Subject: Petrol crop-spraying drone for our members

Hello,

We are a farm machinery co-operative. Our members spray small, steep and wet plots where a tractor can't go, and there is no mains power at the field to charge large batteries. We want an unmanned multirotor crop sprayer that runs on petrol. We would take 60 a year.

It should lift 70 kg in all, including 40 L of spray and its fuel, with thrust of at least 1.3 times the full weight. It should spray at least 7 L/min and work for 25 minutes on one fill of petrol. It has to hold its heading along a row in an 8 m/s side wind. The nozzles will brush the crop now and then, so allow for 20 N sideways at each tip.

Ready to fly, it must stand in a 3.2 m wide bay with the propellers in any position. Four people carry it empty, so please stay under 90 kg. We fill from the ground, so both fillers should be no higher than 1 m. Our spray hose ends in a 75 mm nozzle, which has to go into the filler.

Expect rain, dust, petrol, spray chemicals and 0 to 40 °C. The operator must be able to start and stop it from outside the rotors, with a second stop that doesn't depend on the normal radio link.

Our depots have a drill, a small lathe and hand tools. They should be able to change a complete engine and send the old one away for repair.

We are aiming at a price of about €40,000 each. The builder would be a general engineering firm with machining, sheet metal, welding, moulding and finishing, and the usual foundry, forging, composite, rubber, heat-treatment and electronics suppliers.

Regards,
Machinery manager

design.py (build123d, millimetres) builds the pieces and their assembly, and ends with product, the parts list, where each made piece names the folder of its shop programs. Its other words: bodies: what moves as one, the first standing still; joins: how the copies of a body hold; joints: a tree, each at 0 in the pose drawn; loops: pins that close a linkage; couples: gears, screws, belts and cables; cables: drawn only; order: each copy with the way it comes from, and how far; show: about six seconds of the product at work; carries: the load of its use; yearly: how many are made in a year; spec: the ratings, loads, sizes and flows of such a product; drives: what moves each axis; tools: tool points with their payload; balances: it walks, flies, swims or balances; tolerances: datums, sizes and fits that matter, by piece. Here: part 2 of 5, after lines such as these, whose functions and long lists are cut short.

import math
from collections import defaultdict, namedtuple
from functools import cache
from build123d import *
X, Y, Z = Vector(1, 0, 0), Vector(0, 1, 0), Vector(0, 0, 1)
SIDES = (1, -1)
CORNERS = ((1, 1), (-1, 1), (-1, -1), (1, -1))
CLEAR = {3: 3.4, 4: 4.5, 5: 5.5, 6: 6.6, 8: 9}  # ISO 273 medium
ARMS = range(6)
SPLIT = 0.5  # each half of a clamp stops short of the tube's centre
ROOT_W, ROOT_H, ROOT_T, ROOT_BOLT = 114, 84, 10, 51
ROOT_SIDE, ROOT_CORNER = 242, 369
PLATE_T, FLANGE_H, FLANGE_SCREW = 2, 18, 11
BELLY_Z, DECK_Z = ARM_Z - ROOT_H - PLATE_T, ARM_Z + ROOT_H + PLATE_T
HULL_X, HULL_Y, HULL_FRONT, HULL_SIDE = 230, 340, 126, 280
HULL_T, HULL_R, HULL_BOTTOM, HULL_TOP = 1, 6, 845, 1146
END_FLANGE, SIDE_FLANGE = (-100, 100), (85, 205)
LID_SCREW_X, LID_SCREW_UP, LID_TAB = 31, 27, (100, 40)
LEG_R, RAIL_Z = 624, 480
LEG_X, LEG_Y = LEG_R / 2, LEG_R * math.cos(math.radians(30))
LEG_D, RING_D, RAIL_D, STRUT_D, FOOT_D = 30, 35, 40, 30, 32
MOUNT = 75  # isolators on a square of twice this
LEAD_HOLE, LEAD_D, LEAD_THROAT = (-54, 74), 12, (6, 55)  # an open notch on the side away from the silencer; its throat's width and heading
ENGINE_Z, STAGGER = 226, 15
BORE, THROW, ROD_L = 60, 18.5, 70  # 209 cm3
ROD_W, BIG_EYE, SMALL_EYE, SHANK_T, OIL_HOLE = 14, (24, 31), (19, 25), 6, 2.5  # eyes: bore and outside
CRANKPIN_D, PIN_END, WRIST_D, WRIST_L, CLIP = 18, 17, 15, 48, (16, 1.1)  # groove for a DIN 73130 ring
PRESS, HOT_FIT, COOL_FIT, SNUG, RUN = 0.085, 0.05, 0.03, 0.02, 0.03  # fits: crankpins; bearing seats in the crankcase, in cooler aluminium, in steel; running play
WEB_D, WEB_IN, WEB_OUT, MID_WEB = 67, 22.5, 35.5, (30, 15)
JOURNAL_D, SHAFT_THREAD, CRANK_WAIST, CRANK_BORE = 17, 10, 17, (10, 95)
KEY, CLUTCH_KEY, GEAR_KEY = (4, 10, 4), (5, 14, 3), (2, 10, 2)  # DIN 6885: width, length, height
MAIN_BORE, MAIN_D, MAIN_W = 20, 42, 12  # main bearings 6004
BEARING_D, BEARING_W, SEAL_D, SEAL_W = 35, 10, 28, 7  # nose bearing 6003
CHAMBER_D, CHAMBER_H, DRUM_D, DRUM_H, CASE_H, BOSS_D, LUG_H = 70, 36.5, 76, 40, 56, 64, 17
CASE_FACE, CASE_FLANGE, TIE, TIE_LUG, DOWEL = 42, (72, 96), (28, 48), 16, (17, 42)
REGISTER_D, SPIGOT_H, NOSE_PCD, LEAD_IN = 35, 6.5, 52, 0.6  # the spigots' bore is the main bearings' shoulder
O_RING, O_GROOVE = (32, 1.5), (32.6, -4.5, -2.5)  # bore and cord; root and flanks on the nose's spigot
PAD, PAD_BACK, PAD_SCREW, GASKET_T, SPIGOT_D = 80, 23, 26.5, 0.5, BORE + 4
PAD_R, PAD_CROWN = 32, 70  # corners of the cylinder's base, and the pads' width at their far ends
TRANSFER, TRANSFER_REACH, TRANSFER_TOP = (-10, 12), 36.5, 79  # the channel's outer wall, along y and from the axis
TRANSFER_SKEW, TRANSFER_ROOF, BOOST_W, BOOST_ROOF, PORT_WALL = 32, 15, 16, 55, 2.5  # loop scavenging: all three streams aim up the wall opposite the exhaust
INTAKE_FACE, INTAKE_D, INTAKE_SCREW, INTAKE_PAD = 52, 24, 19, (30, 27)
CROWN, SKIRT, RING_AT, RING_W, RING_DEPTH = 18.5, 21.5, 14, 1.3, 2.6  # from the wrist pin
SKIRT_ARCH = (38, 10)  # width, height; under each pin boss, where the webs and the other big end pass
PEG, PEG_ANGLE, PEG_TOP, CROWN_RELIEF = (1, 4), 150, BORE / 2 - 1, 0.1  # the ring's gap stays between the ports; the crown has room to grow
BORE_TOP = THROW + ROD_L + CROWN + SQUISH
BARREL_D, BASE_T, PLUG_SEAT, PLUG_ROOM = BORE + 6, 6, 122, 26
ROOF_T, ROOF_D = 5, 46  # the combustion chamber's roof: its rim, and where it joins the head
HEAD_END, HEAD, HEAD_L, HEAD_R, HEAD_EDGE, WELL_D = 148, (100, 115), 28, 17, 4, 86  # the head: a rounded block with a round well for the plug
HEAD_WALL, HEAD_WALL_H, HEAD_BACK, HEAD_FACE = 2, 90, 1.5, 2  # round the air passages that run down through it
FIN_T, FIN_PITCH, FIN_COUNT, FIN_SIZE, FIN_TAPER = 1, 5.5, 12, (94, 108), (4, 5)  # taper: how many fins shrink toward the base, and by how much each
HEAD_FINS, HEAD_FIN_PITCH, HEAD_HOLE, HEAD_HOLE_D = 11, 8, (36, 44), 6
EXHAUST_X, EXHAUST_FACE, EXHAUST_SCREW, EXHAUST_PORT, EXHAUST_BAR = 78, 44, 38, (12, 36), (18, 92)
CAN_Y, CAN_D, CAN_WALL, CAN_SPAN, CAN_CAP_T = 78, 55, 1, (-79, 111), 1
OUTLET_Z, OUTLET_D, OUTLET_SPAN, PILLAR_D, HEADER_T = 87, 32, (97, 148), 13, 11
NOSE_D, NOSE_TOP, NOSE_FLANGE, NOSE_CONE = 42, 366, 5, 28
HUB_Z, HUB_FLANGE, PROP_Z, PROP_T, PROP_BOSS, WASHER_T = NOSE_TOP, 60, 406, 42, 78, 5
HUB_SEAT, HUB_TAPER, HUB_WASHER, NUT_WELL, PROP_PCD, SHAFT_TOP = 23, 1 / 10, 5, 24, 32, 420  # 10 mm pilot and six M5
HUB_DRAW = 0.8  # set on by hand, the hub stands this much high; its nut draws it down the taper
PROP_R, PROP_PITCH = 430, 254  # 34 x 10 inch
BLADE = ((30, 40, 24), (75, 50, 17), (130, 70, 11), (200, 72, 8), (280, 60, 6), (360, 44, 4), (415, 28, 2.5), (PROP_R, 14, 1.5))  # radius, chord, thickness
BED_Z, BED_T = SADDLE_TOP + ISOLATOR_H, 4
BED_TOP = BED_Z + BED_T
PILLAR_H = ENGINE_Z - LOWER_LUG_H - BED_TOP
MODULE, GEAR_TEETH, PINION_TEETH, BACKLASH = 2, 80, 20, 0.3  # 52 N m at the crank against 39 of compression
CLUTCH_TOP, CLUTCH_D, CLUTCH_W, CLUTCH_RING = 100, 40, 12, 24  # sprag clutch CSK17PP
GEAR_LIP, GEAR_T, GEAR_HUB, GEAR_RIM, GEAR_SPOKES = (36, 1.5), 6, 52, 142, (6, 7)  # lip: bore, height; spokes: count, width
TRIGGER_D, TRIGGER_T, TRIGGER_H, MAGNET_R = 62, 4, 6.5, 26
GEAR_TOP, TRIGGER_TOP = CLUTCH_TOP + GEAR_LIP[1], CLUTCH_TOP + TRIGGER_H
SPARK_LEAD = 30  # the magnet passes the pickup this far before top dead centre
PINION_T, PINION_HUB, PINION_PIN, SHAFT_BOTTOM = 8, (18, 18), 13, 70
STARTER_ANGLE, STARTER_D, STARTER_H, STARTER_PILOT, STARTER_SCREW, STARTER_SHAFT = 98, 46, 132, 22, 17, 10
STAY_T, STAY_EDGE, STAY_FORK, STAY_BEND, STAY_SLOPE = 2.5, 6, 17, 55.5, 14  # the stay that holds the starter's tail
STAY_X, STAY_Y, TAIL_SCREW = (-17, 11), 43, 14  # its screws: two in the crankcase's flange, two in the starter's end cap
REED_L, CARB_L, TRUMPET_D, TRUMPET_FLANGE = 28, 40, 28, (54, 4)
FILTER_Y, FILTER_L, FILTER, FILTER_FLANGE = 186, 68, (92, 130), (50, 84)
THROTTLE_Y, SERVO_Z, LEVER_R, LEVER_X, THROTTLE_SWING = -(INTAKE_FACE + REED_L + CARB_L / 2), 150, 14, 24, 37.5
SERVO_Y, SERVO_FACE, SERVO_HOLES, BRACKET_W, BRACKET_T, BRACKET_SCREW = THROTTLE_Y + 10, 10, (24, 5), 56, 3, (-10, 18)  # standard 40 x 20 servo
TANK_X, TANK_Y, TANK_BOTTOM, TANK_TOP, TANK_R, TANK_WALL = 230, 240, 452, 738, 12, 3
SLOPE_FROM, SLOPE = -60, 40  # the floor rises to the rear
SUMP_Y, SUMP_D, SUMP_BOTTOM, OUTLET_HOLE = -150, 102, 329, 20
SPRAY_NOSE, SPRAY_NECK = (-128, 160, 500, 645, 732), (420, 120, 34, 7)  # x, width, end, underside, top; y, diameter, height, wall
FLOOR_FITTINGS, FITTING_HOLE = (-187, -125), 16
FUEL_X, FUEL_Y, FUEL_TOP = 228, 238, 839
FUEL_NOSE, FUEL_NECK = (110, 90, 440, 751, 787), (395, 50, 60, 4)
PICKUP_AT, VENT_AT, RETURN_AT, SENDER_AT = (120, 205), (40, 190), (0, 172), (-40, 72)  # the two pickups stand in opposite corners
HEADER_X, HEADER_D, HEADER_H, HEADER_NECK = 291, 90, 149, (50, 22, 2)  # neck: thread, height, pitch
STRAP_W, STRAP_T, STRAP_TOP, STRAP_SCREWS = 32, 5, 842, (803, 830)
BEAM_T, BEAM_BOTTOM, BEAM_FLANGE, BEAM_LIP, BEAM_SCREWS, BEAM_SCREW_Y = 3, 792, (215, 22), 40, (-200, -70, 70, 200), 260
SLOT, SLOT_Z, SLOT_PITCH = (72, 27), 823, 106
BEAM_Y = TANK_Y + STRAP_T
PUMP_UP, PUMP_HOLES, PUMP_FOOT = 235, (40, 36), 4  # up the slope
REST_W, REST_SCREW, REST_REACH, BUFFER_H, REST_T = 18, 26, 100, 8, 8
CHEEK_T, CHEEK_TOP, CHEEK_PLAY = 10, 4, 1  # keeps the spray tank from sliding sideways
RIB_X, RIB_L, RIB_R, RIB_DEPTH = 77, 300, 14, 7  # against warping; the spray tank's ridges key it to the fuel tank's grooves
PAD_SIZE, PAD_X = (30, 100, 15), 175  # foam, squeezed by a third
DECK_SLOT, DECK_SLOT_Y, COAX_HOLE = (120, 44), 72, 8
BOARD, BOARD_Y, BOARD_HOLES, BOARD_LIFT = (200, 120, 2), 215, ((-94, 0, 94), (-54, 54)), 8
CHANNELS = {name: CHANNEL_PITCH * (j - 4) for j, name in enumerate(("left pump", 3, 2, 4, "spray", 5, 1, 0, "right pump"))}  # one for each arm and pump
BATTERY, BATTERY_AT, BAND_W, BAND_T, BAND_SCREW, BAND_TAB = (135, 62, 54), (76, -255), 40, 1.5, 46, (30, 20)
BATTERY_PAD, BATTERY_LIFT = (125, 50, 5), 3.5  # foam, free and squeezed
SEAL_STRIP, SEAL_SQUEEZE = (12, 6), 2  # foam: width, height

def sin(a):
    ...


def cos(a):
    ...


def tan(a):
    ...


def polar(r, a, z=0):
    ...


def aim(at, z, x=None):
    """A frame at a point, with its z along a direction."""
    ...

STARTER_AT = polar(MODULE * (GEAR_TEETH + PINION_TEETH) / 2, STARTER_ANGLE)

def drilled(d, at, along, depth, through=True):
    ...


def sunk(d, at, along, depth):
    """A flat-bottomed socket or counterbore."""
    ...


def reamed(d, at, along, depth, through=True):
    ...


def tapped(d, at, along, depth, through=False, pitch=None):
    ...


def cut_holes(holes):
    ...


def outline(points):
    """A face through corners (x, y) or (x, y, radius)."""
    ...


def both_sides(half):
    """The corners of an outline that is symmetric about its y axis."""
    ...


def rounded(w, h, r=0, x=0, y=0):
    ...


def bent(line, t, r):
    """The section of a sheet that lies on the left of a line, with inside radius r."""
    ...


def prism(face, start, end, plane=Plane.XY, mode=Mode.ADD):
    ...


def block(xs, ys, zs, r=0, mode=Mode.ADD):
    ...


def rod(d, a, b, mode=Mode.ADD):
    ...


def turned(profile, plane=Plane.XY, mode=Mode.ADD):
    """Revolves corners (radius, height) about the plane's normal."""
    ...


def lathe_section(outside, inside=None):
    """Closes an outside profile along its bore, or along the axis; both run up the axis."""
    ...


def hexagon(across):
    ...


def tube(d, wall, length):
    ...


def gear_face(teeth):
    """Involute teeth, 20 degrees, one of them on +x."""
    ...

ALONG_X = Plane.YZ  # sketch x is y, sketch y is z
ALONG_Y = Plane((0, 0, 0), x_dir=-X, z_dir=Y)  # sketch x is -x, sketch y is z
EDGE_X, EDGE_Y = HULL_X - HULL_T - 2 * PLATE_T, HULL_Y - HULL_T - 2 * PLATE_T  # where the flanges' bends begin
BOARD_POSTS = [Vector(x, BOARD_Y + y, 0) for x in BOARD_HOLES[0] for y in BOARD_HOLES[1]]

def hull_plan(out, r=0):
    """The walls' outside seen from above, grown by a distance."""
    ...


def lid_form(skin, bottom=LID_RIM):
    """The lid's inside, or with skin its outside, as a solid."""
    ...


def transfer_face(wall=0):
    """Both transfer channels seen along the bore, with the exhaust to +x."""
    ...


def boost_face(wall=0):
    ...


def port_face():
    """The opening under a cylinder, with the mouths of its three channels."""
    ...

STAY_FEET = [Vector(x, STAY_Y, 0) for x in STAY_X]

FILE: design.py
MAIN_R, LAND_R, JOURNAL_R = (MAIN_BORE + SNUG / 2) / 2, (MAIN_BORE - 2 * RUN) / 2, (JOURNAL_D + SNUG / 2) / 2  # a main bearing slides over the seal's land
MAIN_END, LAND_END = CHAMBER_H + MAIN_W + 1, CASE_H + 6
SEAT_L, TAPER_L = TRIGGER_H + CLUTCH_W - 1, HUB_SEAT - 2  # the threads run out inside the washers
TAPER_FROM, SEAT_FROM = HUB_Z - ENGINE_Z, ENGINE_Z - TRIGGER_TOP
Crank = namedtuple("Crank", "web stem thread key key_at floor")  # floor: the radius of the keyway's bottom


def crank_shaft(stem, end, *key):
    """From the web outward: main journal, seal land, the stem with its keyed seat, thread. Heights from the crankcase's joint."""
    r, t, shoulder = WEB_D / 2, SHAFT_THREAD / 2, MAIN_BORE / 2 + 1.5
    web = [(r - 0.5, WEB_IN), (r, WEB_IN + 0.5), (r, WEB_OUT - 0.5), (r - 0.5, WEB_OUT), (shoulder, WEB_OUT), (shoulder, CHAMBER_H)]
    journal = [(MAIN_R, CHAMBER_H), (MAIN_R, MAIN_END - 1), (LAND_R, MAIN_END), (LAND_R, LAND_END)]
    return Crank(web, journal + stem, [(t, stem[-1][1]), (t, end - 1.2), (t - 1.2, end)], *key)


def taper_r(z):
    return JOURNAL_R - z * HUB_TAPER / 2


UPPER_CRANK = crank_shaft([(JOURNAL_R, LAND_END + 4), (JOURNAL_R, TAPER_FROM), (taper_r(TAPER_L), TAPER_FROM + TAPER_L)], SHAFT_TOP - ENGINE_Z, KEY, TAPER_FROM + TAPER_L - 8, 5.3)
WAIST = [(CRANK_WAIST / 2, LAND_END + 4), (CRANK_WAIST / 2, SEAT_FROM - 8), (LAND_R, SEAT_FROM - 4)]
LOWER_CRANK = crank_shaft([*WAIST, (LAND_R, SEAT_FROM), (JOURNAL_R, SEAT_FROM), (JOURNAL_R, SEAT_FROM + SEAT_L - 0.6), (JOURNAL_R - 0.6, SEAT_FROM + SEAT_L)], ENGINE_Z - SHAFT_BOTTOM, CLUTCH_KEY, SEAT_FROM + SEAT_L / 2, 6.6)
WEB_CUT = [(WEB_D / 2 + 1, 16), (-8, 16, 8), (-14, WEB_D / 2 + 1), (WEB_D / 2 + 1, WEB_D / 2 + 1)]  # leaves the counterweight opposite the pin
CRANK_HOLES = [drilled(PIN_END, (THROW, 0, WEB_IN), Z, CHAMBER_H - WEB_IN)]
CRANK_HOLLOW = drilled(CRANK_BORE[0], (0, 0, WEB_IN), Z, CRANK_BORE[1], False)


def crank(shaft):
    width, length, _ = shaft.key
    with BuildPart() as part:
        turned(lathe_section(shaft.web + shaft.stem + shaft.thread))
        for s in SIDES:
            prism(outline([(x, s * y, *r) for x, y, *r in WEB_CUT]), WEB_IN, WEB_OUT, mode=Mode.SUBTRACT)
        prism(rounded(width, length, width / 2, 0, shaft.key_at), shaft.floor, JOURNAL_D, ALONG_X, Mode.SUBTRACT)
        cut_holes([*CRANK_HOLES, CRANK_HOLLOW])
    return part.part


def make_upper_crank():
    return crank(UPPER_CRANK)


def make_lower_crank():
    return crank(LOWER_CRANK)


MID_WEB_HOLES = [reamed(PIN_END, (s * THROW, 0, MID_WEB[1] / 2), -Z, MID_WEB[1]) for s in SIDES]


def make_centre_web():
    with BuildPart() as part:
        with BuildSketch():
            SlotCenterToCenter(2 * THROW, MID_WEB[0])
        extrude(amount=MID_WEB[1] / 2, both=True)
        cut_holes(MID_WEB_HOLES)
    return part.part


CRANKPIN_L, CRANKPIN_BORE, CRANKPIN_RACE = WEB_OUT + MID_WEB[1] / 2, 6, (MID_WEB[1], WEB_IN + MID_WEB[1] / 2)


def pin_profile(d, length):
    return [(d / 2 - 0.5, 0), (d / 2, 0.8), (d / 2, length - 0.8), (d / 2 - 0.5, length)]


def crankpin_profile(stock=0):
    """The webs stop against the shoulders of the big end's race."""
    tip, end, race, (a, b) = (PIN_END + PRESS) / 2 - 0.5, (PIN_END + PRESS) / 2 + stock, CRANKPIN_D / 2 + stock, CRANKPIN_RACE
    lead = 1.6 * (end - tip)
    return [(tip, 0), (end, lead), (end, a), (race, a), (race, b), (end, b), (end, CRANKPIN_L - lead), (tip, CRANKPIN_L)]


def make_crankpin():
    with BuildPart() as part:
        turned(lathe_section(crankpin_profile(), [(CRANKPIN_BORE / 2, 0), (CRANKPIN_BORE / 2, CRANKPIN_L)]))
    return part.part


ROD_EYES = ((0, BIG_EYE), (ROD_L, SMALL_EYE))
ROD_HOLES = [drilled(bore, (x, 0, ROD_W / 2), -Z, ROD_W) for x, (bore, _) in ROD_EYES]  # hardened and ground: the needles run in them
OIL_HOLES = [drilled(OIL_HOLE, (x, s * d / 2, 0), -Y * s, (d - bore) / 2 + 1) for x, (bore, d) in ROD_EYES for s in SIDES]


def make_rod():
    with BuildPart() as part:
        with BuildSketch() as shank:
            Polygon((0, -7), (ROD_L, -5), (ROD_L, 5), (0, 7), align=None)
            Circle(BIG_EYE[1] / 2)
            with Locations((ROD_L, 0)):
                Circle(SMALL_EYE[1] / 2)
            fillet(shank.vertices().filter_by(lambda v: 1 < abs(v.Y) < 8), 8)
        extrude(amount=SHANK_T / 2, both=True)
        for x, eye in ROD_EYES:
            rod(eye[1], (x, 0, -ROD_W / 2), (x, 0, ROD_W / 2))
        cut_holes(ROD_HOLES + OIL_HOLES)
    return part.part


PISTON_R = (BORE - 0.14) / 2
PISTON_OUTSIDE = [(PISTON_R - 0.4, -SKIRT), (PISTON_R, 0.6 - SKIRT), (PISTON_R, 0), (PISTON_R - CROWN_RELIEF, CROWN - 0.5), (PISTON_R - CROWN_RELIEF - 0.5, CROWN)]
PISTON_HOLLOW, PISTON_SLOT = (BORE - 5, SKIRT_ARCH[1]), (BORE - 9, ROD_W + 0.6, CROWN - 5)
PISTON_HOLES = [reamed(WRIST_D + RUN, (0, PISTON_R, 0), -Y, BORE)]
PISTON_BOSS, PISTON_ROOF = 22, CROWN - 7  # width of the pin's bosses; top of the pockets beside them
PEG_HOLE = drilled(PEG[0], polar(PISTON_R - RING_DEPTH, PEG_ANGLE, RING_AT + RING_W / 2), polar(-1, PEG_ANGLE), 2.6, False)
CLIP_AT = WRIST_L / 2 + 0.1


def make_piston():
    with BuildPart() as part:
        turned(lathe_section(PISTON_OUTSIDE))
        turned([(PISTON_R - RING_DEPTH, RING_AT), (BORE, RING_AT), (BORE, RING_AT + RING_W), (PISTON_R - RING_DEPTH, RING_AT + RING_W)], mode=Mode.SUBTRACT)
        rod(PISTON_HOLLOW[0], (0, 0, -SKIRT), (0, 0, PISTON_HOLLOW[1] - SKIRT), Mode.SUBTRACT)
        prism(rounded(SKIRT_ARCH[0], BORE), -SKIRT, SKIRT_ARCH[1] - SKIRT, mode=Mode.SUBTRACT)
        prism(rounded(*PISTON_SLOT[:2], 5.5), -SKIRT, PISTON_SLOT[2], mode=Mode.SUBTRACT)
        with BuildSketch(Plane.XY.offset(-SKIRT)) as pockets:
            Circle(PISTON_HOLLOW[0] / 2 - 1)
            Rectangle(PISTON_BOSS, BORE, mode=Mode.SUBTRACT)
            fillet(pockets.vertices(), 5.5)
        extrude(amount=SKIRT + PISTON_ROOF, mode=Mode.SUBTRACT)
        cut_holes([*PISTON_HOLES, PEG_HOLE])
        for s in SIDES:
            rod(CLIP[0], Y * s * CLIP_AT, Y * s * (CLIP_AT + CLIP[1]), Mode.SUBTRACT)
    return part.part


BASE_X = CASE_FACE + GASKET_T
SPIGOT_X, WELL_FLOOR, DOME = BASE_X - 4, HEAD_END - HEAD_L + HEAD_BACK, (24, 16, 6)  # dome: radius at the squish band, at the plug, height; 7.1:1 with the ports shut
CYLINDER_HOLES = [*(hole for sy, sz in CORNERS for hole in (
    sunk(9.5, (HEAD_END, sy * PAD_SCREW, sz * PAD_SCREW), -X, HEAD_END - BASE_X - BASE_T),
    drilled(CLEAR[5], (BASE_X, sy * PAD_SCREW, sz * PAD_SCREW), X, BASE_T),
    drilled(HEAD_HOLE_D, (HEAD_END, sy * HEAD_HOLE[0], sz * HEAD_HOLE[1]), -X, HEAD_FACE))),
    *(tapped(5, (EXHAUST_X, EXHAUST_FACE, s * EXHAUST_SCREW), -Y, 10, True) for s in SIDES),
    tapped(10, (PLUG_SEAT, 0, 0), -X, PLUG_SEAT - BORE_TOP - DOME[2], True, 1)]  # spark plug M10 x 1
FIN_X = [HEAD_END - HEAD_L - FIN_PITCH * (FIN_COUNT - k) for k in range(FIN_COUNT)]
HEAD_FIN_Y = [HEAD_FIN_PITCH * (k - (HEAD_FINS - 1) / 2) for k in range(HEAD_FINS)]
HEAD_PASSAGE = (WELL_FLOOR, HEAD_END - HEAD_FACE)


def head_fins(mode):
    for y in HEAD_FIN_Y:
        block(HEAD_PASSAGE, (y - FIN_T / 2, y + FIN_T / 2), (-HEAD[1], HEAD[1]), mode=mode)


def head_block():
    """The rotor's wash runs down between the fins, inside its side walls."""
    with BuildPart() as passages:
        block(HEAD_PASSAGE, (HEAD_WALL - HEAD[0] / 2, HEAD[0] / 2 - HEAD_WALL), (-HEAD[1], HEAD[1]))
        for s in SIDES:
            block(HEAD_PASSAGE, (-HEAD[0], HEAD[0]), (s * HEAD_WALL_H / 2, s * HEAD[1]))
        head_fins(Mode.SUBTRACT)
    with BuildPart() as part:
        prism(rounded(*HEAD, HEAD_R), HEAD_END - HEAD_L, HEAD_END, ALONG_X)
        fillet(part.edges().group_by(Axis.X)[-1], HEAD_EDGE)
        add(passages.part, mode=Mode.SUBTRACT)
    return part.part


def cylinder_outside():
    """Along +x from the crank's axis, exhaust to +y."""
    with BuildPart() as part:
        turned(lathe_section([(SPIGOT_D / 2, SPIGOT_X), (SPIGOT_D / 2, BASE_X), (BARREL_D / 2, BASE_X), (BARREL_D / 2, BORE_TOP + ROOF_T), (ROOF_D / 2, WELL_FLOOR - HEAD_BACK), (ROOF_D / 2, WELL_FLOOR)]), ALONG_X)
        prism(rounded(PAD, PAD, PAD_R), BASE_X, BASE_X + BASE_T, ALONG_X)
        for section in (transfer_face, boost_face):
            prism(section(PORT_WALL), BASE_X, TRANSFER_TOP + PORT_WALL, ALONG_X)
        for k, x in enumerate(FIN_X):
            less = FIN_TAPER[1] * max(FIN_TAPER[0] - k, 0)
            prism(rounded(FIN_SIZE[0] - less, FIN_SIZE[1] - less, HEAD_R), x, x + FIN_T, ALONG_X)
        add(head_block())
        prism(rounded(EXHAUST_BAR[0], EXHAUST_PORT[1] + 6, 3, -EXHAUST_X), 0, EXHAUST_FACE, ALONG_Y)
        prism(rounded(*EXHAUST_BAR, EXHAUST_BAR[0] / 2, -EXHAUST_X), EXHAUST_FACE - 10, EXHAUST_FACE, ALONG_Y)
        block((EXHAUST_X - 13, EXHAUST_X + 16), (EXHAUST_FACE, HEAD[0]), (-HEAD[1], HEAD[1]), mode=Mode.SUBTRACT)
    return part.part


def head_well(end=HEAD_END, stock=0):
    """The round well in the head, less its fins and the plug's seat."""
    with BuildPart() as part:
        rod(WELL_D, (WELL_FLOOR, 0, 0), (end, 0, 0))
        head_fins(Mode.SUBTRACT)
        rod(PLUG_ROOM, (WELL_FLOOR, 0, 0), (end, 0, 0))
        rod(16, (WELL_FLOOR, 0, 0), (PLUG_SEAT + stock, 0, 0), Mode.SUBTRACT)
    return part.part


def channel(face, roof, start):
    """An open channel in the bore's wall, whose roof rises toward the bore."""
    with BuildPart() as part:
        prism(face, start, BORE_TOP, ALONG_X)
        turned(lathe_section([(PAD / 2, start), *((r, TRANSFER_TOP + (BORE / 2 - r) * tan(roof)) for r in (PAD / 2, BORE / 2 - 2))]), ALONG_X, Mode.INTERSECT)
    return part.part


def cylinder_room(stock=0, start=SPIGOT_X):
    """Bore, combustion chamber, two transfer channels and the boost channel."""
    with BuildPart() as part:
        turned(lathe_section([(BORE / 2 - stock, start), (BORE / 2 - stock, BORE_TOP), (DOME[0], BORE_TOP), (DOME[1], BORE_TOP + DOME[2])]), ALONG_X)
        add([channel(transfer_face(), TRANSFER_ROOF, start), channel(boost_face(), BOOST_ROOF, start)])
    return part.part


def exhaust_port(end=EXHAUST_FACE):
    with BuildPart() as part:
        prism(rounded(*EXHAUST_PORT, 4, -EXHAUST_X), 12, end, ALONG_Y)
    return part.part


def make_cylinder():
    with BuildPart() as part:
        add(cylinder_outside())
        add([head_well(), cylinder_room(), exhaust_port()], mode=Mode.SUBTRACT)
        cut_holes(CYLINDER_HOLES)
    return part.part


def make_base_gasket():
    with BuildPart() as part:
        with BuildSketch():
            RectangleRounded(PAD, PAD, PAD_R)
            add(port_face(), mode=Mode.SUBTRACT)
            with GridLocations(2 * PAD_SCREW, 2 * PAD_SCREW, 2, 2):
                Circle(CLEAR[5] / 2, mode=Mode.SUBTRACT)
        extrude(amount=GASKET_T)
    return part.part


def make_exhaust_gasket():
    with BuildPart() as part:
        with BuildSketch():
            SlotOverall(*EXHAUST_BAR[::-1], rotation=90)
            RectangleRounded(*EXHAUST_PORT, 4, mode=Mode.SUBTRACT)
            with GridLocations(0, 2 * EXHAUST_SCREW, 1, 2):
                Circle(CLEAR[5] / 2, mode=Mode.SUBTRACT)
        extrude(amount=GASKET_T)
    return part.part


PILLAR_END = CAN_Y + CAN_D / 2 - EXHAUST_FACE - GASKET_T
HEADER_HOLES = [hole for s in SIDES for hole in (sunk(9.5, (0, s * EXHAUST_SCREW, PILLAR_END), -Z, PILLAR_END - HEADER_T), drilled(CLEAR[5], (0, s * EXHAUST_SCREW, 0), Z, HEADER_T))]


def make_silencer_header():
    """The exhaust flange; its two pillars carry the screws through the can."""
    with BuildPart() as part:
        prism(rounded(*EXHAUST_BAR, EXHAUST_BAR[0] / 2), 0, HEADER_T)
        for s in SIDES:
            rod(PILLAR_D, (0, s * EXHAUST_SCREW, 0), (0, s * EXHAUST_SCREW, PILLAR_END))
        prism(rounded(*EXHAUST_PORT, 4), 0, HEADER_T, mode=Mode.SUBTRACT)
        cut_holes(HEADER_HOLES)
    return part.part


CAN_SLOT = (EXHAUST_BAR[0] + 0.2, EXHAUST_BAR[1] + 0.2)


def make_silencer_can():
    with BuildPart() as part:
        add(Pos(0, 0, CAN_SPAN[0] + CAN_CAP_T) * tube(CAN_D, CAN_WALL, CAN_SPAN[1] - CAN_SPAN[0] - 2 * CAN_CAP_T))
        prism(rounded(*CAN_SLOT, CAN_SLOT[0] / 2), -CAN_D, 0, ALONG_Y, Mode.SUBTRACT)
        for d, z in ((PILLAR_D, EXHAUST_SCREW), (PILLAR_D, -EXHAUST_SCREW), (OUTLET_D, OUTLET_Z)):
            rod(d + 0.2, (0, 0, z), (0, CAN_D, z), Mode.SUBTRACT)
    return part.part


def make_silencer_end():
    with BuildPart() as part:
        with BuildSketch():
            Circle(CAN_D / 2)
        extrude(amount=CAN_CAP_T)
    return part.part


def make_silencer_outlet():
    return tube(OUTLET_D, CAN_WALL, OUTLET_SPAN[1] - OUTLET_SPAN[0])


NOSE_H, NOSE_SEAT = NOSE_TOP - ENGINE_Z - CASE_H, BEARING_D - COOL_FIT
SEAL_TOP = SEAL_W + 2 - SPIGOT_H
NOSE_OUTSIDE = [(REGISTER_D / 2 - 0.5, -SPIGOT_H), (REGISTER_D / 2 - 0.02, 0.5 - SPIGOT_H), (REGISTER_D / 2 - 0.02, 0), (BOSS_D / 2 - 1, 0), (BOSS_D / 2 - 1, NOSE_FLANGE), (NOSE_PCD / 2 + 1.5, NOSE_FLANGE), (NOSE_D / 2, NOSE_CONE), (NOSE_D / 2, NOSE_H - 1.5), (NOSE_D / 2 - 0.5, NOSE_H - 1)]
NOSE_BORE, NOSE_RELIEF = 33, (37, 8, 70)  # the relief below the bearing's shoulder: diameter and ends
NOSE_INSIDE = [(SEAL_D / 2 + 0.5, -SPIGOT_H), (SEAL_D / 2, 0.8 - SPIGOT_H), (SEAL_D / 2, SEAL_TOP), (11, SEAL_TOP), (11, SEAL_W), (NOSE_BORE / 2, SEAL_W), (NOSE_BORE / 2, NOSE_H - 1 - BEARING_W), (NOSE_SEAT / 2, NOSE_H - 1 - BEARING_W), (NOSE_SEAT / 2, NOSE_H - 1.5), (NOSE_SEAT / 2 + 0.5, NOSE_H - 1)]
NOSE_HOLES = [hole for k in range(4) for hole in (sunk(8, polar(NOSE_PCD / 2, 45 + 90 * k, NOSE_CONE), -Z, NOSE_CONE - NOSE_FLANGE), drilled(CLEAR[4], polar(NOSE_PCD / 2, 45 + 90 * k), Z, NOSE_FLANGE))]


def make_nose():
    with BuildPart() as part:
        turned(lathe_section(NOSE_OUTSIDE, NOSE_INSIDE))
        root, low, high = O_GROOVE
        turned([(root / 2, low), (NOSE_D / 2, low), (NOSE_D / 2, high), (root / 2, high)], mode=Mode.SUBTRACT)
        rod(NOSE_RELIEF[0], Z * NOSE_RELIEF[1], Z * NOSE_RELIEF[2], Mode.SUBTRACT)
        cut_holes(NOSE_HOLES)
    return part.part

TAIL_H, TAIL_SPIGOT = ENGINE_Z - CASE_H - BED_Z - 1, REGISTER_D + HOT_FIT  # pressed in, and gas-tight
TAIL_OUTSIDE = [(REGISTER_D / 2 - 0.5, -SPIGOT_H), (TAIL_SPIGOT / 2, 0.5 - SPIGOT_H), (TAIL_SPIGOT / 2, 0), (NOSE_D / 2, 0), (NOSE_D / 2, 6), (REGISTER_D / 2, 9), (REGISTER_D / 2, TAIL_H - 0.6), (REGISTER_D / 2 - 0.6, TAIL_H)]
TAIL_INSIDE = [*NOSE_INSIDE[:5], (16, SEAL_W), (16, TAIL_H)]


def make_tail_sleeve():
    """Holds the lower seal, and pilots the crankcase in the engine plate."""
    with BuildPart() as part:
        turned(lathe_section(TAIL_OUTSIDE, TAIL_INSIDE))
    return part.part


STANDOFF_D, STANDOFF_BORE = 14, 10


def make_standoff():
    return tube(STANDOFF_D, (STANDOFF_D - STANDOFF_BORE) / 2, PILLAR_H)


HUB_H = PROP_Z - HUB_Z
HUB_OUTSIDE = [(11, 0), (11, 0.5), (NOSE_D / 2 - 0.5, 0.5), (NOSE_D / 2, 1), (NOSE_D / 2, HUB_H - 9), (HUB_FLANGE / 2, HUB_H - 4), (HUB_FLANGE / 2, HUB_H - 0.5), (HUB_FLANGE / 2 - 0.5, HUB_H)]
HUB_INSIDE = [(taper_r(HUB_DRAW), 0), (taper_r(HUB_DRAW + HUB_SEAT), HUB_SEAT), (NUT_WELL / 2, HUB_SEAT), (NUT_WELL / 2, HUB_H)]
PROP_SCREWS = [polar(PROP_PCD / 2, 30 + 60 * k) for k in range(6)]
HUB_HOLES = [tapped(5, at + Z * HUB_H, -Z, 15) for at in PROP_SCREWS]


def key_roof(key, floor):
    return floor + key[2] + 0.3


def keyway(key, floor, start, end):
    """In a bore, on +x, for a key that lies on a floor at this radius."""
    block((0, key_roof(key, floor)), (-key[0] / 2, key[0] / 2), (start, end), mode=Mode.SUBTRACT)


def make_hub():
    with BuildPart() as part:
        turned(lathe_section(HUB_OUTSIDE, HUB_INSIDE))
        keyway(KEY, UPPER_CRANK.floor, 0, HUB_SEAT)
        cut_holes(HUB_HOLES)
    return part.part


HUB_WASHER_D = (10.5, NUT_WELL - 1)


def make_hub_washer():
    """Under each shaft nut: it bridges the bore of the hub, or of the clutch."""
    bore, d = HUB_WASHER_D
    return tube(d, (d - bore) / 2, HUB_WASHER)


WASHER_OUTSIDE = [(PROP_BOSS / 2, 0), (PROP_BOSS / 2, 2), (PROP_BOSS / 2 - 12, WASHER_T)]
COUNTERSINK = 11.2  # ISO 10642 M5


def make_propeller_washer():
    with BuildPart() as part:
        turned(lathe_section(WASHER_OUTSIDE))
        with Locations([at + Z * WASHER_T for at in PROP_SCREWS]):
            CounterSinkHole(CLEAR[5] / 2, COUNTERSINK / 2, counter_sink_angle=90)
    return part.part


TRIGGER_OUTSIDE = [(CLUTCH_RING / 2 - 1, -TRIGGER_H), (CLUTCH_RING / 2 - 0.5, 0.5 - TRIGGER_H), (CLUTCH_RING / 2 - 0.5, -TRIGGER_T), (TRIGGER_D / 2, -TRIGGER_T), (TRIGGER_D / 2, 0)]
TRIGGER_BORE = JOURNAL_D + RUN
MAGNET_SEATS = [polar(MAGNET_R, 90 + s * SPARK_LEAD) for s in SIDES]  # for anticlockwise and for clockwise running
MAGNET_HOLES = [sunk(6.1, at, -Z, 3) for at in MAGNET_SEATS]


def make_trigger_wheel():
    """Keyed to the crank above the clutch; its magnet times the spark."""
    with BuildPart() as part:
        turned(lathe_section(TRIGGER_OUTSIDE))
        cut_holes([reamed(TRIGGER_BORE, (0, 0, 0), -Z, TRIGGER_H), *MAGNET_HOLES])
        keyway(CLUTCH_KEY, LOWER_CRANK.floor, -TRIGGER_H, 0)
    return part.part


GEAR_H, GEAR_SEAT, GEAR_KEY_FLOOR = GEAR_LIP[1] + CLUTCH_W, CLUTCH_D - COOL_FIT, (CLUTCH_D - GEAR_KEY[2]) / 2


def spoked_wheel(rim):
    """The lip in its hub hangs on the clutch's outer ring."""
    with BuildPart() as part:
        prism(rim, -GEAR_T, 0)
        rod(GEAR_HUB, (0, 0, -GEAR_H), (0, 0, 0))
        with BuildSketch() as windows:
            Circle(GEAR_RIM / 2)
            Circle(GEAR_HUB / 2 + 1, mode=Mode.SUBTRACT)
            with PolarLocations(GEAR_RIM / 4, GEAR_SPOKES[0]):
                Rectangle(GEAR_RIM / 2 + 2, GEAR_SPOKES[1], mode=Mode.SUBTRACT)
            fillet(windows.vertices(), 6.5)
        extrude(amount=-GEAR_T, mode=Mode.SUBTRACT)
        seat, lip = GEAR_SEAT / 2, GEAR_LIP[0] / 2
        turned(lathe_section([(seat + LEAD_IN, -GEAR_H), (seat, LEAD_IN - GEAR_H), (seat, -GEAR_LIP[1]), (lip, -GEAR_LIP[1]), (lip, 0)]), mode=Mode.SUBTRACT)
    return part.part


def make_crank_gear():
    with BuildPart() as part:
        add(spoked_wheel(gear_face(GEAR_TEETH)))
        keyway(GEAR_KEY, GEAR_KEY_FLOOR, -GEAR_H, 0)
    return part.part


PINION_OUTSIDE = [(PINION_HUB[0] / 2 - 0.5, -PINION_HUB[1]), (PINION_HUB[0] / 2, 0.5 - PINION_HUB[1]), (PINION_HUB[0] / 2, -PINION_T), (MODULE * (PINION_TEETH / 2 + 1), -PINION_T), (MODULE * (PINION_TEETH / 2 + 1), 0)]
PINION_HOLES = [reamed(3, (PINION_HUB[0] / 2, 0, -PINION_PIN), -X, PINION_HUB[0])]


def make_pinion():
    with BuildPart() as part:
        prism(gear_face(PINION_TEETH), -PINION_T, 0)
        turned(lathe_section([*PINION_OUTSIDE[:2], (PINION_HUB[0] / 2, 0)]))
        cut_holes([reamed(STARTER_SHAFT, (0, 0, 0), -Z, PINION_HUB[1]), *PINION_HOLES])
    return part.part


STARTER_SCREWS = [Vector(s * STARTER_SCREW, 0, 0) for s in SIDES]
BRACKET_SCREWS = [Vector(BRACKET_SCREW[0], SERVO_Y + s * BRACKET_SCREW[1], 0) for s in SIDES]
BED_HOLES = [*(tapped(4, at + Z * BED_T, -Z, BED_T, True) for at in BRACKET_SCREWS), tapped(8, (0, -MAGNET_R, BED_T), -Z, BED_T, True, 1)]
LEAD_NOTCHES = [Rot(0, 0, turn) * Pos(*LEAD_HOLE) * Rot(0, 0, LEAD_THROAT[1]) for turn in (0, 180)]


def make_engine_plate():
    edge, tongue, lobe = MOUNT + 13, SERVO_Y - BRACKET_W / 2, STARTER_AT.Y + STARTER_D / 2 + 2
    right = [(edge, -edge, 12), (edge, -MOUNT + 14, 12), (40, -28, 12), (40, 28, 12), (edge, MOUNT - 14, 12), (edge, edge, 12)]
    rear = [(MOUNT - 14, edge, 12), (STARTER_AT.X + 26, 62, 10), (STARTER_AT.X + 26, lobe, 24), (STARTER_AT.X - 26, lobe, 24), (STARTER_AT.X - 26, 72, 5), (14 - MOUNT, edge, 12)]
    front = [(14 - MOUNT, -edge, 12), (BRACKET_SCREW[0] - 10, -60, 8), (BRACKET_SCREW[0] - 10, tongue, 5), (SERVO_FACE + 2, tongue, 5), (SERVO_FACE + 2, -58, 8), (MOUNT - 14, -edge, 12)]
    with BuildPart() as part:
        with BuildSketch():
            add(outline([*right, *rear, *((-x, y, r) for x, y, r in reversed(right)), *front]))
            Circle(REGISTER_D / 2 + 0.15, mode=Mode.SUBTRACT)
            with GridLocations(2 * MOUNT, 2 * MOUNT, 2, 2):
                Circle(CLEAR[6] / 2, mode=Mode.SUBTRACT)
            with GridLocations(2 * TIE[0], 2 * TIE[1], 2, 2):
                Circle(CLEAR[6] / 2, mode=Mode.SUBTRACT)
            with Locations(LEAD_NOTCHES):
                Circle(LEAD_D / 2, mode=Mode.SUBTRACT)
                Rectangle(LEAD_D, LEAD_THROAT[0], align=(Align.MIN, Align.CENTER), mode=Mode.SUBTRACT)
            with Locations((-4, 50)):
                Circle(13, mode=Mode.SUBTRACT)
            with Locations(STARTER_AT):
                Circle(STARTER_PILOT / 2 + 0.1, mode=Mode.SUBTRACT)
            with Locations([STARTER_AT + at for at in STARTER_SCREWS]):
                Circle(CLEAR[4] / 2, mode=Mode.SUBTRACT)
        extrude(amount=BED_T)
        cut_holes(BED_HOLES)
    return part.part


SERVO_SCREWS = [Vector(SERVO_FACE, SERVO_Y + sy * SERVO_HOLES[0], SERVO_Z - BED_TOP + sz * SERVO_HOLES[1]) for sy, sz in CORNERS]
BRACKET_HOLES = [tapped(3, at, -X, BRACKET_T, True) for at in SERVO_SCREWS]


def make_servo_bracket():
    up = SERVO_Z - BED_TOP
    with BuildPart() as part:
        prism(bent([(BRACKET_SCREW[0] - 9, 0), (SERVO_FACE, 0), (SERVO_FACE, up + 15)], BRACKET_T, BRACKET_T), -SERVO_Y - BRACKET_W / 2, -SERVO_Y + BRACKET_W / 2, Plane.XZ)
        prism(rounded(40.6, 20.6, 0.5, SERVO_Y, up), SERVO_FACE - BRACKET_T, SERVO_FACE, ALONG_X, Mode.SUBTRACT)
        cut_holes([*BRACKET_HOLES, *(drilled(CLEAR[4], at + Z * BRACKET_T, -Z, BRACKET_T) for at in BRACKET_SCREWS)])
    return part.part


TAIL_SCREWS = [Vector(s * TAIL_SCREW, 0, STARTER_H) for s in SIDES]
STAY_Z = ENGINE_Z + LUG_H
STAY_RISE = BED_TOP + STARTER_H - STAY_Z
STAY_SCREWS = [*STAY_FEET, *(STARTER_AT + at + Z * (BED_TOP - STAY_Z) for at in TAIL_SCREWS)]


def make_starter_stay():
    """Ties the starter's free end to the crankcase, so that the firing strokes can't set it swinging."""
    foot, end = DRUM_D / 2 + 0.5, STARTER_AT.Y + STAY_EDGE
    ear, left, right = STARTER_AT.X - TAIL_SCREW - STAY_EDGE, STAY_X[0] - STAY_EDGE, STAY_X[1] + STAY_EDGE
    with BuildPart() as part:
        prism(bent([(foot, 0), (STAY_BEND, 0), (STAY_BEND + STAY_RISE / tan(STAY_SLOPE), STAY_RISE), (end, STAY_RISE)], STAY_T, STAY_T), ear, right, ALONG_X)
        with BuildSketch():
            add(outline([(left, foot, 4), (right, foot, 4), (right, end, 4), (ear, end, 4), (ear, STARTER_AT.Y - STAY_EDGE, 10)]))
            with Locations((STARTER_AT.X, end)):
                SlotCenterToCenter(2 * STAY_EDGE, STAY_FORK, rotation=90, mode=Mode.SUBTRACT)
        extrude(amount=STAY_RISE + STAY_T, mode=Mode.INTERSECT)
        cut_holes([drilled(CLEAR[4], at + Z * STAY_T, -Z, STAY_T) for at in STAY_SCREWS])
    return part.part


TRUMPET_L = FILTER_Y - INTAKE_FACE - REED_L - CARB_L
TRUMPET_OUTSIDE = [(TRUMPET_FLANGE[0] / 2 - 0.4, 0), (TRUMPET_FLANGE[0] / 2, 0.4), (TRUMPET_FLANGE[0] / 2, TRUMPET_FLANGE[1]), (TRUMPET_D / 2, TRUMPET_FLANGE[1]), (TRUMPET_D / 2, TRUMPET_L - 0.6), (TRUMPET_D / 2 - 0.6, TRUMPET_L)]
TRUMPET_INSIDE = [(INTAKE_D / 2, 0), (INTAKE_D / 2, TRUMPET_L)]
TRUMPET_HOLES = [drilled(CLEAR[5], (0, s * INTAKE_SCREW, 0), Z, TRUMPET_FLANGE[1]) for s in SIDES]


def make_intake_pipe():
    with BuildPart() as part:
        turned(lathe_section(TRUMPET_OUTSIDE, TRUMPET_INSIDE))
        cut_holes(TRUMPET_HOLES)
    return part.part


# ---------------------------------------------------------------- tanks and their rack

SLOPE_UP, SLOPE_OUT = Vector(0, cos(SLOPE), sin(SLOPE)), Vector(0, sin(SLOPE), -cos(SLOPE))


def sloped(y):
    """The height of the spray tank's rising floor."""
    return TANK_BOTTOM + (y - SLOPE_FROM) * tan(SLOPE)


def lump(points, xs, r):
    """A side outline drawn across x, with all its edges rounded."""
    with BuildPart() as part:
        prism(outline(points), *xs, ALONG_X)
        fillet(part.edges(), r)
    return part.part


def sump(inset, r=6):
    """A round well, blended into the tank's floor."""
    foot, end, side = TANK_BOTTOM + inset, SUMP_BOTTOM + inset, SUMP_D / 2 - inset
    turned([(0, foot + 1), (side + r + inset, foot + 1), (side + r + inset, foot), (side, foot, r / 2 + inset), (side, end, r - inset), (0, end)], Plane.XY.shift_origin((0, SUMP_Y, 0)))


def ribs(part, height, out, inset, proud=False):
    """Two round-bottomed grooves in a broad level face, or the ridges that fit into them."""
    way = -1 if proud else 1
    r, half = RIB_R + way * inset - 0.5 * proud, RIB_L / 2 - 2 * proud
    for s in SIDES:
        at = Vector(s * RIB_X, 0, height) + out * way * (RIB_R - RIB_DEPTH)
        turned([(0, -half - r), (r, -half - r, r - 1), (r, half + r, r - 1), (0, half + r)], Plane(at, x_dir=out * way, z_dir=Y), Mode.ADD if proud else Mode.SUBTRACT)
    level = height - out.Z * inset
    fillet([e for e in part.edges() if all(abs((e @ t).Z - level) < 1e-3 for t in (0, 0.5, 1)) and abs(e.center().X) < RIB_X + r and abs(e.center().Y) < half + r], 3 + inset if proud else 6 - inset)


def filler(part, nose, r, inset):
    """A nose that grows from the tank's rear, to carry the filler neck."""
    (x, w, end, under, top), i = nose, inset
    add(lump([(0, under + i), (end - i, under + i), (end - i, top - i), (0, top - i)], (x - w / 2 + i, x + w / 2 - i), r - i))
    fillet(part.edges(Select.NEW), 3 + i)


def mouth(nose, neck_sizes):
    return sunk(neck_sizes[1] - 14, (nose[0], neck_sizes[0], nose[4]), -Z, TANK_WALL + 1)


def spray_form(inset):
    """The spray tank's outside, or with inset the room in it."""
    i, lift = inset, inset / cos(SLOPE)
    with BuildPart() as part:
        add(lump([(i - TANK_Y, TANK_BOTTOM + i), (SLOPE_FROM - i * tan(SLOPE / 2), TANK_BOTTOM + i), (TANK_Y - i, sloped(TANK_Y - i) + lift), (TANK_Y - i, TANK_TOP - i), (i - TANK_Y, TANK_TOP - i)], (i - TANK_X, TANK_X - i), TANK_R - i))
        filler(part, SPRAY_NOSE, TANK_R, i)
        sump(i)
        ribs(part, TANK_TOP, Z, i, True)
    return part.part


SPRAY_MOUTH, FUEL_MOUTH = mouth(SPRAY_NOSE, SPRAY_NECK), mouth(FUEL_NOSE, FUEL_NECK)
SPRAY_HOLES = [SPRAY_MOUTH, drilled(OUTLET_HOLE, (0, SUMP_Y, SUMP_BOTTOM), Z, TANK_WALL + 1), *(drilled(FITTING_HOLE, (x, SUMP_Y, TANK_BOTTOM), Z, TANK_WALL + 1) for x in FLOOR_FITTINGS)]


def vessel(form, holes):
    with BuildPart() as part:
        add(form(0))
        add(form(TANK_WALL), mode=Mode.SUBTRACT)
        cut_holes(holes)
    return part.part


def make_spray_tank():
    return vessel(spray_form, SPRAY_HOLES)


def fuel_form(inset):
    i = inset
    with BuildPart() as part:
        add(lump([(i - FUEL_Y, TANK_TOP + i), (FUEL_Y - i, TANK_TOP + i), (FUEL_Y - i, FUEL_TOP - i), (i - FUEL_Y, FUEL_TOP - i)], (i - FUEL_X, FUEL_X - i), TANK_R - 4 - i))
        filler(part, FUEL_NOSE, TANK_R - 4, i)
        ribs(part, FUEL_TOP, Z, i)
        ribs(part, TANK_TOP, -Z, i)
    return part.part


PICKUPS = [(s * PICKUP_AT[0], s * PICKUP_AT[1]) for s in SIDES]
FUEL_HOLES = [FUEL_MOUTH, *(drilled(FITTING_HOLE, (*at, FUEL_TOP), -Z, TANK_WALL + 1) for at in (*PICKUPS, VENT_AT, RETURN_AT, SENDER_AT))]


def make_fuel_tank():
    return vessel(fuel_form, FUEL_HOLES)


def header_form(inset):
    r, n, i = HEADER_D / 2 - inset, HEADER_NECK[0] / 2 - inset, inset
    with BuildPart() as part:
        turned([(0, i - HEADER_H), (r, i - HEADER_H, 7 - i), (r, -i, 7 - i), (n, -i, 0.5 + i), (n, HEADER_NECK[1] - i, 4 - i), (0, HEADER_NECK[1] - i)])
    return part.part


HEADER_MOUTH = [sunk(HEADER_NECK[0] - 12, (0, 0, HEADER_NECK[1]), -Z, TANK_WALL + 1)]


def make_header_tank():
    return vessel(header_form, HEADER_MOUTH)


BEAM_EAR = polar(ROOT_CORNER - ROOT_T / 2, 60) + polar(ROOT_BOLT, -30)  # the nearest screw of a root clamp


def make_tank_beam():
    """About +y: a slotted web, a flange whose ears hang from two root clamps, and a lip round each side of the fuel tank."""
    out, lip, web_top = BEAM_Y + BEAM_T, FUEL_X + 2 + BEAM_T, BELLY_Z - 2 * BEAM_T - 2
    (x, y, _), half, edge = BEAM_EAR, BEAM_FLANGE[0], out + BEAM_FLANGE[1]
    ear = [(half, edge - 5), (half, y - 12, 3), (x + 8, y - 9, 5), (x + 8, y + 9, 6), (x - 30, y + 9, 20), (x - 90, edge), (x - 90, edge - 5)]
    with BuildPart() as part:
        prism(bent([(lip, out - BEAM_LIP), (lip, out), (-lip, out), (-lip, out - BEAM_LIP)], BEAM_T, BEAM_T), BEAM_BOTTOM, web_top)
        prism(bent([(out, web_top - 5), (out, BELLY_Z - BEAM_T), (out + BEAM_FLANGE[1], BELLY_Z - BEAM_T)], BEAM_T, BEAM_T), -half, half, ALONG_X)
        for s in SIDES:
            prism(outline([(s * p[0], *p[1:]) for p in ear]), BELLY_Z - BEAM_T, BELLY_Z)
            cut_holes([drilled(CLEAR[5], (s * x, y, BELLY_Z), -Z, BEAM_T)])
        with BuildSketch(ALONG_Y.offset(BEAM_Y)):
            with Locations((0, SLOT_Z)):
                with GridLocations(SLOT_PITCH, 0, 4, 1):
                    SlotOverall(*SLOT)
        extrude(amount=BEAM_T, mode=Mode.SUBTRACT)
        cut_holes([drilled(CLEAR[5], (x, BEAM_SCREW_Y, BELLY_Z), -Z, BEAM_T) for x in BEAM_SCREWS] + [drilled(CLEAR[5], (0, out, z), -Y, BEAM_T) for z in STRAP_SCREWS])
    return part.part


PUMP_AT = aim(Vector(0, SLOPE_FROM, TANK_BOTTOM) + SLOPE_UP * PUMP_UP + SLOPE_OUT * STRAP_T, SLOPE_OUT, X)
PUMP_SCREWS = [Vector(sx * PUMP_HOLES[0], sy * PUMP_HOLES[1], 0) for sx, sy in CORNERS]
STRAP_HOLES = [*(tapped(5, (0, s * BEAM_Y, z), -Y * s, STRAP_T, True) for s in SIDES for z in STRAP_SCREWS), *(tapped(4, (PUMP_AT * Pos(at)).position, -SLOPE_OUT, STRAP_T, True) for at in PUMP_SCREWS)]


def make_tank_strap():
    """Runs round both tanks, with a ring for the sump and a pad for the pump."""
    line = [(TANK_Y, STRAP_TOP), (TANK_Y, sloped(TANK_Y)), (SLOPE_FROM, TANK_BOTTOM), (-TANK_Y, TANK_BOTTOM), (-TANK_Y, STRAP_TOP)]
    with BuildPart() as part:
        prism(bent(line, STRAP_T, 1.5 * STRAP_T), -STRAP_W / 2, STRAP_W / 2, ALONG_X)
        rod(SUMP_D + 40, (0, SUMP_Y, TANK_BOTTOM - STRAP_T), (0, SUMP_Y, TANK_BOTTOM))
        rod(SUMP_D + 7, (0, SUMP_Y, TANK_BOTTOM - STRAP_T), (0, SUMP_Y, TANK_BOTTOM), Mode.SUBTRACT)
        prism(rounded(2 * PUMP_HOLES[0] + 16, 2 * PUMP_HOLES[1] + 16, 8), -STRAP_T, 0, Plane(PUMP_AT))
        cut_holes(STRAP_HOLES)
    return part.part


def pad(length, width, thickness):
    with BuildPart() as part:
        with BuildSketch():
            RectangleRounded(length, width, 6)
        extrude(amount=thickness)
    return part.part


def make_tank_pad():
    return pad(*PAD_SIZE)


REST_PLANE = Plane((0, REST_W / 2, 0), x_dir=X, z_dir=-Y)
REST_TOP = TANK_BOTTOM - BUFFER_H - RAIL_Z
REST_HOLES = [*(tapped(5, (s * REST_SCREW, 0, -SPLIT), -Z, 11) for s in SIDES), drilled(CLEAR[5], (-REST_REACH, 0, REST_TOP), -Z, REST_T)]


def make_tank_rest():
    ear, end, cheek = REST_SCREW + 6, -REST_REACH - 9, TANK_X + CHEEK_PLAY - LEG_X
    upright = [(cheek + CHEEK_T, REST_TOP, 6.5), (cheek + CHEEK_T - 4, CHEEK_TOP, 2), (cheek, CHEEK_TOP, 3), (cheek, REST_TOP, 6.5)]
    with BuildPart() as part:
        prism(outline([(ear, -SPLIT), (-ear, -SPLIT), (-ear, -18, 7), (-58, REST_TOP, 12), *upright, (end, REST_TOP, 2), (end, REST_TOP - REST_T, 2), (-20, REST_TOP - REST_T, 10), (ear, -20, 6)]), 0, REST_W, REST_PLANE)
        rod(RAIL_D, (0, -REST_W, 0), (0, REST_W, 0), Mode.SUBTRACT)
        cut_holes(REST_HOLES)
    return part.part


REST_EAR = 16
REST_CAP_HOLES = [drilled(CLEAR[5], (s * REST_SCREW, 0, REST_EAR), -Z, REST_EAR) for s in SIDES]


def make_rest_cap():
    with BuildPart() as part:
        prism(outline(both_sides([(REST_SCREW + 6, SPLIT), (REST_SCREW + 6, REST_EAR, 1), (REST_SCREW - 7, REST_EAR, 5.5), (11, RAIL_D / 2 + 5, 8)])), 0, REST_W, REST_PLANE)
        rod(RAIL_D, (0, -REST_W, 0), (0, REST_W, 0), Mode.SUBTRACT)
        cut_holes(REST_CAP_HOLES)
    return part.part


# ---------------------------------------------------------------- electronics that are made

BAND_H = BATTERY_LIFT + BATTERY[2]


def make_battery_pad():
    return pad(*BATTERY_PAD)


def make_battery_band():
    side, foot = BATTERY[1] / 2 + 0.5 + BAND_T, BAND_SCREW + 8
    with BuildPart() as part:
        prism(bent([(-foot, 0), (BAND_T - side, 0), (BAND_T - side, BAND_H), (side - BAND_T, BAND_H), (side - BAND_T, 0), (foot, 0)], BAND_T, BAND_T), -BAND_W / 2, BAND_W / 2, ALONG_X)
        end, low = BATTERY[0] / 2 + 0.5, BAND_H - BAND_TAB[1]
        prism(bent([(-end, low), (-end, BAND_H), (end, BAND_H), (end, low)], BAND_T, BAND_T), -BAND_TAB[0] / 2, BAND_TAB[0] / 2, Plane.XZ)
        cut_holes([drilled(CLEAR[4], (0, s * BAND_SCREW, BAND_T), -Z, BAND_T) for s in SIDES])
    return part.part


def make_engine_board():
    with BuildPart() as part:
        with BuildSketch():
            Rectangle(*BOARD[:2])
            with Locations([at - Y * BOARD_Y for at in BOARD_POSTS]):
                Circle(1.6, mode=Mode.SUBTRACT)
        extrude(amount=BOARD[2])
    return part.part


# ---------------------------------------------------------------- bought parts

SOCKET_HEAD = {3: (5.5, 2.5), 4: (7, 3), 5: (8.5, 4), 6: (10, 5), 8: (13, 6)}  # ISO 4762: head, key
BUTTON_HEAD = {3: (5.7, 1.65, 2), 4: (7.6, 2.2, 2.5), 5: (9.5, 2.75, 3)}  # ISO 7380: head, height, key


def screw_shape(standard, d, length):
    shank = [(0.38 * d, -length), (d / 2, 0.12 * d - length)]
    if standard == "ISO4762":
        (head, key), top = SOCKET_HEAD[d], d
        profile = [*shank, (d / 2, 0), (head / 2, 0), (head / 2, 0.9 * d), (0.45 * head, d)]
    elif standard == "ISO7380":
        head, top, key = BUTTON_HEAD[d]
        profile = [*shank, (d / 2, 0), (head / 2, 0), (head / 2, 0.15 * top), (0.45 * head, 0.4 * top), (0.25 * head, top)]
    else:
        top, key = 0, 3
        profile = [*shank, (d / 2, (d - COUNTERSINK) / 2), (COUNTERSINK / 2, 0)]
    with BuildPart() as part:
        turned(lathe_section(profile))
        prism(hexagon(key), top - 0.55 * (top or 4), top, mode=Mode.SUBTRACT)
    return part.part


def nut_shape(d, across, height, collar=0):
    with BuildPart() as part:
        prism(hexagon(across), 0, height)
        if collar:
            rod(0.94 * across, (0, 0, height), (0, 0, collar))
        rod(d, (0, 0, 0), (0, 0, height + collar), Mode.SUBTRACT)
    return part.part


def ring(bore, d, height):
    return tube(d, (d - bore) / 2, height)


def round_part(outside, inside=None):
    with BuildPart() as part:
        turned(lathe_section(outside, inside))
    return part.part


def box_part(w, h, height, r=3):
    with BuildPart() as part:
        prism(rounded(w, h, r), 0, height)
        chamfer(part.edges().group_by(Axis.Z)[-1], 1)
    return part.part


def grommet(hole, bore, sheet):
    """z = 0 lies on the sheet's underside."""
    r, lip = hole / 2, hole / 2 + 2
    return round_part([(r, -1.5), (r + 0.8, -0.4), (r + 0.8, 0), (r, 0), (r, sheet), (lip, sheet), (lip, sheet + 1.5)], [(bore / 2, -1.5), (bore / 2, sheet + 1.5)])


def make_slot_edging():
    length, width = DECK_SLOT
    with BuildPart() as part:
        for grow, start, end, mode in ((6, -1, 0, Mode.ADD), (0, 0, PLATE_T, Mode.ADD), (6, PLATE_T, PLATE_T + 1, Mode.ADD), (-3, -1, PLATE_T + 1, Mode.SUBTRACT)):
            prism(rounded(length + grow, width + grow, (width + grow) / 2), start, end, mode=mode)
    return part.part


def make_lead_grommet():
    """Split toward +x, so that it opens round a lead."""
    with BuildPart() as part:
        add(grommet(LEAD_D, 6, BED_T))
        block((0, LEAD_D), (-0.2, 0.2), (-BED_T, 2 * BED_T), mode=Mode.SUBTRACT)
    return part.part


FUSE_WAYS = {k: 16 * (j - 2.5) for j, k in enumerate((3, 4, 2, 1, 5, 0))}
FRONT_WAYS = {**{k: (7, x, 0) for k, x in FUSE_WAYS.items()}, "spray": (6, 0, 10)}  # through the deck: cable, x, y
REAR_WAYS = {**{name: (6 if name in ARMS else 3, 0.6 * x, -6) for name, x in CHANNELS.items() if name != "spray"}, "spray": (4, -4, 11), "flow": (4, 4, 11), "level": (3, SENDER_AT[0], 6)}


def cable_entry(ways):
    """z = 0 lies on the deck's underside."""
    length, width = DECK_SLOT
    with BuildPart() as part:
        for grow, start, end in ((1.6, -1, 0), (0, 0, PLATE_T), (8, PLATE_T, PLATE_T + 2)):
            prism(rounded(length + grow, width + grow, (width + grow) / 2), start, end)
        cut_holes([drilled(d, (x, y, PLATE_T + 2), -Z, PLATE_T + 3) for d, x, y in ways.values()])
    return part.part


def make_deck_seal():
    """Runs round the deck's edge between the flanges, and presses on the walls."""
    width, height = SEAL_STRIP
    with BuildPart() as part:
        with BuildSketch():
            add(hull_plan(-HULL_T / 2, HULL_R))
            add(hull_plan(-width, HULL_R), mode=Mode.SUBTRACT)
            with GridLocations(0, 2 * EDGE_Y + width, 1, 2):
                Rectangle(END_FLANGE[1] - END_FLANGE[0], width, mode=Mode.SUBTRACT)
            with GridLocations(2 * EDGE_X + width, sum(SIDE_FLANGE), 2, 2):
                Rectangle(width, SIDE_FLANGE[1] - SIDE_FLANGE[0], mode=Mode.SUBTRACT)
        extrude(amount=height - SEAL_SQUEEZE)
    return part.part


def make_lid_seal():
    """Runs inside the lid from one tab to the other; the walls' edge squeezes it by a third."""
    width, height = SEAL_STRIP
    bottom = HULL_TOP - SEAL_SQUEEZE
    with BuildPart() as part:
        block((LID_TAB[0] / 2, 2 * HULL_X), (-2 * HULL_Y, 2 * HULL_Y), (bottom, bottom + height))
        add(lid_form(0), mode=Mode.INTERSECT)
        prism(hull_plan(-width, HULL_R), bottom, bottom + height, mode=Mode.SUBTRACT)
    return part.part


def make_seam_tape():
    with BuildPart() as part:
        block((HULL_X - HULL_T - 0.8, HULL_X - HULL_T), (-10, 10), (DECK_Z + SEAL_STRIP[1] - SEAL_SQUEEZE, HULL_TOP - SEAL_SQUEEZE))
    return part.part


def make_propeller():
    """Turns anticlockwise seen from above."""
    sections = []
    for r, chord, thick in BLADE:
        twist = min(math.degrees(math.atan2(PROP_PITCH, 2 * math.pi * r)), 24) if r > PROP_BOSS / 2 else 14
        foil = [(-0.55, 0), (-0.3, 0.3), (0.1, 0.58), (0.38, 0.4), (0.45, 0.05), (0.35, -0.3), (0.05, -0.42), (-0.3, -0.24), (-0.55, -0.06)]
        points = [Vector(r, u * chord * cos(twist) - v * thick * sin(twist), PROP_T / 2 + u * chord * sin(twist) + v * thick * cos(twist)) for u, v in foil]
        sections.append(Wire([Edge.make_spline(points, parameters=list(range(len(points)))), Edge.make_line(points[-1], points[0])]))
    blade = Solid.make_loft(sections)
    with BuildPart() as part:
        rod(PROP_BOSS, (0, 0, 0), (0, 0, PROP_T))
        add([blade, Rot(0, 0, 180) * blade])
        cut_holes([drilled(SHAFT_THREAD + 0.05, (0, 0, 0), Z, PROP_T), *(drilled(CLEAR[5], at, Z, PROP_T) for at in PROP_SCREWS)])
    return part.part


def make_reverse_propeller():
    return mirror(make_propeller(), Plane.XZ)


def parallel_key(width, length, height):
    with BuildPart() as part:
        prism(rounded(width, length, width / 2), 0, height, ALONG_X)
    return part.part

def clutch_race(play):
    r, low, high = CLUTCH_RING / 2 + play, CLUTCH_W / 3 - play, 2 * CLUTCH_W / 3 + play
    return [(r, 0), (r, low), (r + 3, low), (r + 3, high), (r, high), (r, CLUTCH_W)]


def make_clutch_inner_ring():
    with BuildPart() as part:
        turned(lathe_section(clutch_race(0), [(JOURNAL_D / 2, z) for z in (0, CLUTCH_W)]))
        keyway(CLUTCH_KEY, LOWER_CRANK.floor, 0, CLUTCH_W)
    return part.part


def make_clutch_outer_ring():
    with BuildPart() as part:
        turned(lathe_section([(CLUTCH_D / 2, z) for z in (0, CLUTCH_W)], clutch_race(RUN)))
        block((GEAR_KEY_FLOOR, CLUTCH_D), (-GEAR_KEY[0] / 2, GEAR_KEY[0] / 2), (0, CLUTCH_W), mode=Mode.SUBTRACT)
    return part.part


def make_piston_ring():
    with BuildPart() as part:
        add(ring(BORE - 2 * RING_DEPTH + 0.4, BORE - 0.02, RING_W - 0.1))
        block((0, BORE), (-0.2, 0.2), (0, RING_W), mode=Mode.SUBTRACT)
        block((0, PEG_TOP + 0.1), (-0.7, 0.7), (0, RING_W), mode=Mode.SUBTRACT)
    return part.part


def make_nose_seal():
    with BuildPart() as part:
        Torus(sum(O_RING) / 2, O_RING[1] / 2)
    return part.part
